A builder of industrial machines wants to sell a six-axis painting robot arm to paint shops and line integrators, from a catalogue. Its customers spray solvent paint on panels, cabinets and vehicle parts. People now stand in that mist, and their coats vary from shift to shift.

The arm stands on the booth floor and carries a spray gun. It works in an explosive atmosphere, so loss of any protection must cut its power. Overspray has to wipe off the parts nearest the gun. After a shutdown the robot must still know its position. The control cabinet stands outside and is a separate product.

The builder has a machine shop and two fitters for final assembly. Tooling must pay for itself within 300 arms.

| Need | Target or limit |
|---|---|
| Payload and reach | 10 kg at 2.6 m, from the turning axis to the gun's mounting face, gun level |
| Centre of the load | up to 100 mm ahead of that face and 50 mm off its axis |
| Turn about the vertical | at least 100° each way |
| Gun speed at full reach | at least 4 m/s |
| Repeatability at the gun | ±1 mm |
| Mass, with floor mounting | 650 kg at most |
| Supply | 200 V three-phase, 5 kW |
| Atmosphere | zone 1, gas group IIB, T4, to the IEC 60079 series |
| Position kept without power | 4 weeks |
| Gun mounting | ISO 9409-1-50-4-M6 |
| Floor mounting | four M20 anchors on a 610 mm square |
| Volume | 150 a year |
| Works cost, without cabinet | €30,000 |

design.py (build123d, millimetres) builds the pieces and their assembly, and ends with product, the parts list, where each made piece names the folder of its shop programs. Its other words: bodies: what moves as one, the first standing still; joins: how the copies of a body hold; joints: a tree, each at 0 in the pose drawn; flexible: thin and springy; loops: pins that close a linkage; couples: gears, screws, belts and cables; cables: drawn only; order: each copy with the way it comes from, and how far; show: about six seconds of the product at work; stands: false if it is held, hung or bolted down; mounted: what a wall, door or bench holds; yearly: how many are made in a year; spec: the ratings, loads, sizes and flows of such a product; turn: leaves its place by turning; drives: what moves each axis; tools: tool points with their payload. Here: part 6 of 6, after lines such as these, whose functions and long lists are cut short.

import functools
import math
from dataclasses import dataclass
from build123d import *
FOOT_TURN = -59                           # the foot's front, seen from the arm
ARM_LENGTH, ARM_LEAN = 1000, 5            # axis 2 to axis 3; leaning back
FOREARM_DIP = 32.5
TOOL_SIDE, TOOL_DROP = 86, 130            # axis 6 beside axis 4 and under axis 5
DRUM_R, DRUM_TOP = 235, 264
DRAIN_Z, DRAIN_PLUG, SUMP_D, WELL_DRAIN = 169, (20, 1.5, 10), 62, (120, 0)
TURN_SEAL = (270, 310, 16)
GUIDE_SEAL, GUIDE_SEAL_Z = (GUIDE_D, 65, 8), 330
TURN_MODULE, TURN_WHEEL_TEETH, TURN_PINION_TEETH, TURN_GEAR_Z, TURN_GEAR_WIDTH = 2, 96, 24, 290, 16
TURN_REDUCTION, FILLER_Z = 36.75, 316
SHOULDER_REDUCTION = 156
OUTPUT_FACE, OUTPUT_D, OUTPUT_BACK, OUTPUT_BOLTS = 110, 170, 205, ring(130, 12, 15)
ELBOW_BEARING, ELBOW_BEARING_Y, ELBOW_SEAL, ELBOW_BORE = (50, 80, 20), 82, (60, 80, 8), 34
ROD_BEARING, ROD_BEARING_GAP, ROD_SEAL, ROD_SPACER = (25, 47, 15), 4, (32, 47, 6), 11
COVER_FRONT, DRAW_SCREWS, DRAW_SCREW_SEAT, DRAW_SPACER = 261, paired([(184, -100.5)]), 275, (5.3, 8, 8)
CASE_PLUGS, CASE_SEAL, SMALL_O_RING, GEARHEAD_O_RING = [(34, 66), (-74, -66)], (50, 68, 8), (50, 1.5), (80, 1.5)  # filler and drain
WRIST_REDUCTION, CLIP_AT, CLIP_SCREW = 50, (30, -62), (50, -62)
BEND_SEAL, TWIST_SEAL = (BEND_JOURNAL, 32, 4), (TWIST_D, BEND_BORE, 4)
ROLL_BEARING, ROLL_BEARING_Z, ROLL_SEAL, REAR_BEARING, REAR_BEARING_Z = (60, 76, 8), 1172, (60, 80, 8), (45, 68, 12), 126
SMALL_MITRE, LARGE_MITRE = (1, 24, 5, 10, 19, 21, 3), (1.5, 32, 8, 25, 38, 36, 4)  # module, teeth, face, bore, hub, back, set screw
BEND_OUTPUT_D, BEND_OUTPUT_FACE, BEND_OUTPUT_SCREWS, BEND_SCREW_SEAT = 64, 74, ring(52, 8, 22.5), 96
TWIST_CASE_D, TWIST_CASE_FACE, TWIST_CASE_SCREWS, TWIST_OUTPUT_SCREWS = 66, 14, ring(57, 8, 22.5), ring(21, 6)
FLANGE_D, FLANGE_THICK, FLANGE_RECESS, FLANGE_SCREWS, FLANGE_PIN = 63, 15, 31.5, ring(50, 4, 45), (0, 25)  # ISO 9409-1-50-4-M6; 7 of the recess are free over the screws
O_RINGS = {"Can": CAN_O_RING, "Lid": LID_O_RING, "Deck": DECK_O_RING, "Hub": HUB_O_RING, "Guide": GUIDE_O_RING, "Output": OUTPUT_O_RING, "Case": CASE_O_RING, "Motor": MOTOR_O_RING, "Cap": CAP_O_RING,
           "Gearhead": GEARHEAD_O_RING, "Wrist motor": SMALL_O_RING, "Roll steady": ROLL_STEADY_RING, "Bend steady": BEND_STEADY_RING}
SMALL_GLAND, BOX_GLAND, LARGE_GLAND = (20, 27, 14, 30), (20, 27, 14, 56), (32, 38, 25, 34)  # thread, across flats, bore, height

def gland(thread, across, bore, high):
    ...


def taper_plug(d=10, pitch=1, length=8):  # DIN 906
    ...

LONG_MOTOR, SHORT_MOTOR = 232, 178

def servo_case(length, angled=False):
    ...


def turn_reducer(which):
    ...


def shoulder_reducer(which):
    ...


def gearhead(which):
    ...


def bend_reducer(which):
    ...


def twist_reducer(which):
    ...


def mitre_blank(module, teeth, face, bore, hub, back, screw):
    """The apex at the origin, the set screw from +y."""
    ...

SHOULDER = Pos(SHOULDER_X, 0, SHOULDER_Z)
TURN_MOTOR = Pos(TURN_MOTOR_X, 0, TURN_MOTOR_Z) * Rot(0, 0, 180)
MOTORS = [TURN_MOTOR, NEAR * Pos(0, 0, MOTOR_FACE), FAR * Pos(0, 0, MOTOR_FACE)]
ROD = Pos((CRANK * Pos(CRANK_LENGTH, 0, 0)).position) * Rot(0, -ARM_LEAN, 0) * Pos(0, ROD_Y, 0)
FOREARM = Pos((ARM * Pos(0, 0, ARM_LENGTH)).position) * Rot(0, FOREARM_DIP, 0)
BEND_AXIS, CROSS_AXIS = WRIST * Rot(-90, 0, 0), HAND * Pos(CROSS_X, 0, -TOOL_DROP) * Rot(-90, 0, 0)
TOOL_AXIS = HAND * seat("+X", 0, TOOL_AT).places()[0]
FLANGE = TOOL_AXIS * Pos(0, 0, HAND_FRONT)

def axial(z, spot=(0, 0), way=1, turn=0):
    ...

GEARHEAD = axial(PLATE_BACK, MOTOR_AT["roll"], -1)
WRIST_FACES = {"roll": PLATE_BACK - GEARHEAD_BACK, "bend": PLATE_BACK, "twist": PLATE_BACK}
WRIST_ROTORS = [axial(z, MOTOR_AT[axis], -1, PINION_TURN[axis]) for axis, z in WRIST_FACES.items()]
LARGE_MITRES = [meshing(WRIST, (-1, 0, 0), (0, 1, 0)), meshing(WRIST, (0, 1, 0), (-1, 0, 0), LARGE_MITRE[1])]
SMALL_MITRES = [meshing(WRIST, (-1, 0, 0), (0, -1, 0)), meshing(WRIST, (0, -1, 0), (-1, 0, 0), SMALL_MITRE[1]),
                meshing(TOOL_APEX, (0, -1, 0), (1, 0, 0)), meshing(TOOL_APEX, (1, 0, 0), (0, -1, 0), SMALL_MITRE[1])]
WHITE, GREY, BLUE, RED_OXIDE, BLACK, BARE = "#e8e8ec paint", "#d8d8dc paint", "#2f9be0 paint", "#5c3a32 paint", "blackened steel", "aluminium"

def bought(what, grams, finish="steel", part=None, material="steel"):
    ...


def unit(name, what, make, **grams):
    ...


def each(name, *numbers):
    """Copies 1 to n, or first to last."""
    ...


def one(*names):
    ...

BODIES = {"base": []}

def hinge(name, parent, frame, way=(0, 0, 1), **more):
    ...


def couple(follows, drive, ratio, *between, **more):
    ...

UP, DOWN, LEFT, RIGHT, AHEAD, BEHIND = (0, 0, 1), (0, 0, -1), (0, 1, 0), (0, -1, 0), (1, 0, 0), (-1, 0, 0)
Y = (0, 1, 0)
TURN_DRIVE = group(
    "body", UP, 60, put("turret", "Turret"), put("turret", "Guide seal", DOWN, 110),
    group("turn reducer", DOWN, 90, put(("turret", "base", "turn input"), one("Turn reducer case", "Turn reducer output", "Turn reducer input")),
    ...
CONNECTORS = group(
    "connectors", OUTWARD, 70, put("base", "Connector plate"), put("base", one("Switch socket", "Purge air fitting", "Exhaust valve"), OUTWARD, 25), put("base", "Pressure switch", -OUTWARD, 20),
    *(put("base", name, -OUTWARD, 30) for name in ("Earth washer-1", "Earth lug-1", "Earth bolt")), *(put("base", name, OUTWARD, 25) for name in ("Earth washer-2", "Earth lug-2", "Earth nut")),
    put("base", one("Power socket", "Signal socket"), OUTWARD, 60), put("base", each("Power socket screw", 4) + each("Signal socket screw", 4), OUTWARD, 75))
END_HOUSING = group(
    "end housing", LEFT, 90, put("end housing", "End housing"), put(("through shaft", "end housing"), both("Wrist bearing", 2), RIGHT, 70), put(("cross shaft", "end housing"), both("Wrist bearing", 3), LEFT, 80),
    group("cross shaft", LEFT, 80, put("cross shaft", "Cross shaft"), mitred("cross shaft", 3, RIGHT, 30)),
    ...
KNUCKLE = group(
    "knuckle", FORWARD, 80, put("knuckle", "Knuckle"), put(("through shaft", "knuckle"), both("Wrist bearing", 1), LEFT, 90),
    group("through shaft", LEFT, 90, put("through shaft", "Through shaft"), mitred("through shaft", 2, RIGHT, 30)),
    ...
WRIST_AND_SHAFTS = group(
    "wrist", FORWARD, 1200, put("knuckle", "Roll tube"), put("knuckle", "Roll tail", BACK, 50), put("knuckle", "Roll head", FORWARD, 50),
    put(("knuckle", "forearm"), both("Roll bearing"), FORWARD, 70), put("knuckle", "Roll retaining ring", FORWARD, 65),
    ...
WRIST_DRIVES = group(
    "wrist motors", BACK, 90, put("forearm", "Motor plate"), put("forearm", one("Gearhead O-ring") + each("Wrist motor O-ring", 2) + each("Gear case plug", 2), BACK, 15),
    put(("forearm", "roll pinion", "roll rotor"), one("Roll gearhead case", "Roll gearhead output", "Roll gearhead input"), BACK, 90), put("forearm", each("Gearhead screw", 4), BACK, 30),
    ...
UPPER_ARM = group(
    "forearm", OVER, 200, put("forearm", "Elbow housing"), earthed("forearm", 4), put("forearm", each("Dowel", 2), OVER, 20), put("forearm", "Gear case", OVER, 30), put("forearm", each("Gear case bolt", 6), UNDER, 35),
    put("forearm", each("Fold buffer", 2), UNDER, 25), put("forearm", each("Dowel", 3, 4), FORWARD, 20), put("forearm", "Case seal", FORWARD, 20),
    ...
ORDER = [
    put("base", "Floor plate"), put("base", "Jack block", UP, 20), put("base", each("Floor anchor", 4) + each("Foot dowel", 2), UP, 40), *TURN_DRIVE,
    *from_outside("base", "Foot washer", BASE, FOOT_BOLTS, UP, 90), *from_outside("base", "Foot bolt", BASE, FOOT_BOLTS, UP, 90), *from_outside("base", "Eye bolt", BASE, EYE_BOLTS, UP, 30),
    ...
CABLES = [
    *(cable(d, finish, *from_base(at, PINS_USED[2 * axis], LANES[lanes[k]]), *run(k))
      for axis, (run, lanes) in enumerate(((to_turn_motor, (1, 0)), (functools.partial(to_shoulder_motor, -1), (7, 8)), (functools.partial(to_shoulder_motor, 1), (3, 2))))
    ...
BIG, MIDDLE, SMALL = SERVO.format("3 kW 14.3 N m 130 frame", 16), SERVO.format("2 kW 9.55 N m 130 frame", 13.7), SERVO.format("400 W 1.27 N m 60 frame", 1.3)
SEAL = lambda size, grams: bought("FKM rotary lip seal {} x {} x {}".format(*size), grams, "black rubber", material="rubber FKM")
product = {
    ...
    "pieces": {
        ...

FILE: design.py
        **{name: bought("screw plug DIN 906 M10 x 1", 4, BLACK, taper_plug()) for name in ("Reducer plug", "Cheek plug", "Gear case plug")}, "Drain plug": bought("screw plug DIN 906 M20 x 1.5", 20, BLACK, taper_plug(*DRAIN_PLUG)),
        "Box gland": bought("long conduit gland M20 x 1.5", 90, GREY, gland(*BOX_GLAND), "brass"),
        "Loop gland": bought("conduit gland M32 x 1.5", 110, "brass", gland(*LARGE_GLAND), "brass"),
        "Turn seal": SEAL(TURN_SEAL, 350), "Guide seal": SEAL(GUIDE_SEAL, 15), "Elbow seal": SEAL(ELBOW_SEAL, 22), "Roll seal": SEAL(ROLL_SEAL, 20),
        "Rod seal": SEAL(ROD_SEAL, 8), "Case seal": SEAL(CASE_SEAL, 17), "Bend seal": SEAL(BEND_SEAL, 2), "Twist seal": SEAL(TWIST_SEAL, 1),
        **{f"{name} O-ring": {"bought": "ORING {}x{}".format(*size)} for name, size in O_RINGS.items()}, "Lid washer": bought("bonded seal washer M6", 0.4),
        "Cover seal": bought("closed-cell FKM sponge strip 6 x 6, solvent-proof, vulcanised to a ring", 16, "#d8d8dc rubber", material="foam"),
        "Draw spacer": bought("spacer sleeve {} x {} x {}".format(*DRAW_SPACER), 2, "stainless steel", material="stainless steel 303"),
        "Elbow shim": bought("shim ring DIN 988 63 x 80 x 0.5", 7), "Roll retaining ring": {**bought("single-turn spiral retaining ring for a 60 mm shaft, 0.8 thick", 5), "flexible": True},
        "Turn motor": bought(MIDDLE + ", angled plugs", 7500, "black paint", servo_case(SHORT_MOTOR, True)), "Turn rotor": bought(MIDDLE + ", angled plugs", 2500),
        "Shoulder motor": bought(BIG + ", with leads", 9500, "black paint", servo_case(LONG_MOTOR)), "Shoulder rotor": bought(BIG + ", with leads", 3100),
        "Elbow motor": bought(MIDDLE + ", with leads", 7500, "black paint", servo_case(SHORT_MOTOR)), "Elbow rotor": bought(MIDDLE + ", with leads", 2500),
        "Wrist motor": bought(SMALL, 1300, "black paint"), "Wrist rotor": bought(SMALL, 400),
        **unit("Turn reducer", "hollow cycloidal reducer size 120, 36.75:1, 1176 N m, with main bearings and centre gear", turn_reducer, case=8400, output=11400, input=1200),
        **unit("Shoulder reducer", "cycloidal reducer size 160, 156:1, 1600 N m, with main bearings and lip seal", shoulder_reducer, case=8500, output=13000, input=600),
        **unit("Roll gearhead", "strain wave reducer size 25, 50:1, gearhead with output shaft", gearhead, case=1400, output=600, input=200),
        **unit("Bend reducer", "hollow strain wave reducer size 20, 50:1, with crossed roller bearing and seals", bend_reducer, case=450, output=280, input=170),
        **unit("Twist reducer", "strain wave reducer size 17, 50:1, with crossed roller bearing, seals and input shaft", twist_reducer, case=340, output=200, input=70),
        "Large mitre gear": bought("hardened mitre gear module 1.5, 32 teeth, bore 25 with keyway", 110, part=mitre_blank(*LARGE_MITRE)),
        "Small mitre gear": bought("hardened mitre gear module 1, 24 teeth, bore 10 with keyway", 20, part=mitre_blank(*SMALL_MITRE)),
        "Pulley": bought("timing pulley HTD 5M, 16 teeth, D bore 10", 12, BARE, material="aluminium"), "Pulley washer": bought("washer DIN 9021 M4", 1),
        "Belt": bought("timing belt HTD 345-5M-9", 12, "black rubber", material="rubber CR"),
        "Belt idler": bought("eccentric tension roller 24 x 10, throw 3.5", 28),
        "Roll key": bought("parallel key DIN 6885 A 8 x 7 x 18", 7), "Bend key": bought("low parallel key DIN 6885-3 A 5 x 3 x 10", 1),
        "Twist key": bought("parallel key DIN 6885 A 3 x 3 x 10", 0.7), "Twist retaining ring": {**bought("retaining ring DIN 471 10 x 1", 0.4), "flexible": True}},
    "bodies": BODIES,
    "joins": [
        # The roll shaft's seats are ground between centres after its two welds.
        *([*one(*pair), "weld"] for pair in (("Jack block", "Floor plate"), ("Roll tail", "Roll tube"), ("Roll head", "Roll tube"))),
        # Cone, tube and collar are bonded with structural epoxy on a mandrel that holds the bearing seat square and true to the flange, and then pinned.
        *([*one(*pair), "glue"] for pair in (("Forearm tube", "Cone"), ("Collar", "Forearm tube"))),
        *([*one(*pair), "glue"] for pair in (("Roll steady bearing inner", "Bend tube"), *((ring_, "Twist shaft") for ring_ in each("Bend steady bearing inner", 2)), ("Pulley bearing outer", "End housing"))),  # retaining compound
        ["Cover seal-1", "Cone-1", "glue"],
        *([*one(*pair), "press"] for pair in (
            ("Turn seal", "Base"), ("Guide seal", "Turret"), ("Elbow seal-1", "Lower arm"), ("Elbow seal-2", "Lower arm"), ("Roll seal", "Seal retainer"),
            ("Case seal", "Gear case"), ("Bend seal", "Roll tail"), ("Twist seal", "Bend tube"), *((seal, "Rod") for seal in each("Rod seal", 4)), *((bush, "Cable guide") for bush in each("Guide bush", 2)),
            ("Twist cover", "End housing"), *zip(each("Zero plug", 5), ("Seal retainer", "Neck", "Knuckle", "End housing", "End housing")),
            *zip(each("Tube pin", 4), ("Cone", "Cone", "Collar", "Collar")), ("Roll steady bearing outer", "Roll steady"), *zip(each("Bend steady bearing outer", 2), each("Bend steady", 2)),
            *((dowel, "Floor plate") for dowel in each("Foot dowel", 2)), *((dowel, "Gear case") for dowel in each("Dowel", 4) + each("Plate dowel", 2)), ("Tool dowel", "Tool flange"),
            *((ring_, "Rod") for ring_ in each("Rod bearing outer", 4)), *((ring_, "Elbow shaft") for ring_ in each("Elbow bearing inner", 2)),
            ("Roll pinion", "Roll gearhead output"), ("Roll wheel", "Roll tail"), ("Roll bearing inner", "Roll head"), ("Bend front bearing outer", "Neck"), ("Bend rear bearing outer", "Roll tail"),
            *((ring_, "Bend tube") for ring_ in each("Twist shaft bearing outer", 2)), ("Wrist bearing outer-1", "Knuckle"), ("Wrist bearing outer-3", "End housing")))],

    "joints": [
        hinge("turn", "base", Pos(0, 0, DRUM_TOP), moves="turret", range=[FOOT_TURN - 120, FOOT_TURN + 120]),
        hinge("shoulder", "turret", SHOULDER, Y, moves="arm", range=[ARM_LEAN - 50, ARM_LEAN + 80]),
        hinge("elbow", "turret", SHOULDER * Pos(0, OUTPUT_FACE, 0), Y, moves="crank", range=[-45 - FOREARM_DIP, 65 - FOREARM_DIP]),
        # The controller also keeps the angle between crank and rod within 30 to 150 degrees; a range can't say so
        hinge("elbow pivot", "arm", FOREARM, Y, moves="forearm"), hinge("rod pivot", "crank", ROD, Y, moves="rod"),
        hinge("roll", "forearm", axial(ROLL_BEARING_Z), moves="knuckle", range=[-270, 270]),
        # The bend's range is that of the bare flange; with the bracket on, the controller stops it 100 degrees under straight
        hinge("bend", "knuckle", BEND_AXIS * Pos(0, 0, BEND_OUTPUT_FACE), moves="end housing", range=[FOREARM_DIP - 135, FOREARM_DIP + 135]),
        hinge("twist", "end housing", FLANGE, moves="flange", range=[-360, 360]),
        hinge("turn input", "turret", Pos(0, 0, TURN_GEAR_Z)), hinge("turn rotor", "turret", TURN_MOTOR), hinge("shoulder rotor", "turret", MOTORS[1]), hinge("elbow rotor", "turret", MOTORS[2]),
        hinge("roll pinion", "forearm", GEARHEAD, DOWN), *(hinge(f"{axis} rotor", "forearm", rotor, DOWN) for axis, rotor in zip(WRIST_FACES, WRIST_ROTORS)),
        hinge("middle shaft", "knuckle", LARGE_MITRES[0] * Pos(0, 0, 40), DOWN), hinge("bend input", "knuckle", LARGE_MITRES[1] * Pos(0, 0, 50)),
        hinge("inner shaft", "knuckle", SMALL_MITRES[0] * Pos(0, 0, 24), DOWN), hinge("through shaft", "knuckle", BEND_AXIS),
        hinge("cross shaft", "end housing", CROSS_AXIS * Pos(0, 0, TOOL_SIDE)), hinge("twist input", "end housing", TOOL_AXIS * Pos(0, 0, TWIST_CASE_FACE))],
    "loops": [{"between": ["rod", "forearm"], "at": (ROD * Pos(0, 0, ARM_LENGTH)).position, "axis": Y}],
    # The wrist is a differential: to hold their axes, the bend and twist motors turn with the roll, and the twist motor with the bend too.
    "couples": [
        couple("turn input", "turn", -TURN_REDUCTION, "Turn reducer input", "Turn reducer output", unit=True), couple("turn rotor", "turn input", -TURN_WHEEL_TEETH / TURN_PINION_TEETH, "Turn pinion", "Turn wheel"),
        couple("shoulder rotor", "shoulder", -SHOULDER_REDUCTION, "Shoulder reducer input-1", "Shoulder reducer output-1", unit=True),
        couple("elbow rotor", "elbow", SHOULDER_REDUCTION, "Shoulder reducer input-2", "Shoulder reducer output-2", unit=True),
        couple("roll pinion", "roll", -1, "Roll pinion", "Roll wheel"), couple("roll rotor", "roll pinion", -WRIST_REDUCTION, "Roll gearhead input", "Roll gearhead output", unit=True),
        couple("bend input", "bend", -WRIST_REDUCTION, "Bend reducer input", "Bend reducer output", unit=True), couple("middle shaft", "bend input", 1, "Large mitre gear-1", "Large mitre gear-2"),
        couple("bend rotor", "middle shaft", -1, "Bend pinion", "Bend wheel"),
        couple("twist input", "twist", -WRIST_REDUCTION, "Twist reducer input", "Twist reducer output", unit=True), couple("cross shaft", "twist input", 1, "Small mitre gear-3", "Small mitre gear-4"),
        couple("through shaft", "cross shaft", None, "Pulley-1", "Pulley-2", belt="Belt-1"), couple("inner shaft", "through shaft", -1, "Small mitre gear-1", "Small mitre gear-2"),
        couple("twist rotor", "inner shaft", -1, "Twist pinion", "Twist wheel")],
    "drives": [{"joint": joint, "by": one(*by), "rated": rated, "peak": peak, "speed": speed, "brake": True, **more} for joint, by, rated, peak, speed, more in (
        ("turn", ("Turn motor", "Turn rotor"), 980, 2450, 100, {}), ("shoulder", ("Shoulder motor", "Shoulder rotor"), 1600, 4000, 100, {}), ("elbow", ("Elbow motor", "Elbow rotor"), 800, 2000, 100, {}),
        ("roll", ("Wrist motor-1", "Wrist rotor-1"), 40, 90, 360, {}), ("bend", ("Wrist motor-2", "Wrist rotor-2"), 33, 73, 360, {"with": "roll"}), ("twist", ("Wrist motor-3", "Wrist rotor-3"), 15, 35, 360, {"with": "roll"}))],
    "tools": [{"on": "Tool flange-1", "at": (FLANGE * Pos(0, 0, FLANGE_THICK)).position, "payload_kg": 10}],
    "cables": CABLES, "order": ORDER,
    "show": [{"move": {"turn": -25, "shoulder": 20, "elbow": -35, "bend": 35}, "seconds": 1.3}, {"move": {"turn": 30, "roll": 45, "twist": 60}, "seconds": 1.1},
             {"move": {"shoulder": 40, "elbow": -15, "bend": 15}, "seconds": 0.7}, {"move": {"turn": -45, "roll": -45, "twist": -90}, "seconds": 1.2},
             {"move": {"turn": -95, "shoulder": 15, "elbow": -45, "roll": 90, "bend": 80, "twist": 270}, "seconds": 1.3}, {"move": {"turn": 0, "shoulder": 0, "elbow": 0, "roll": 0, "bend": 0, "twist": 0}, "seconds": 1.6}],
    "spec": {"grams": 495000, "volts": 200, "watts": 5000, "mates": [["Tool flange-1", "PCD 50"]]}}
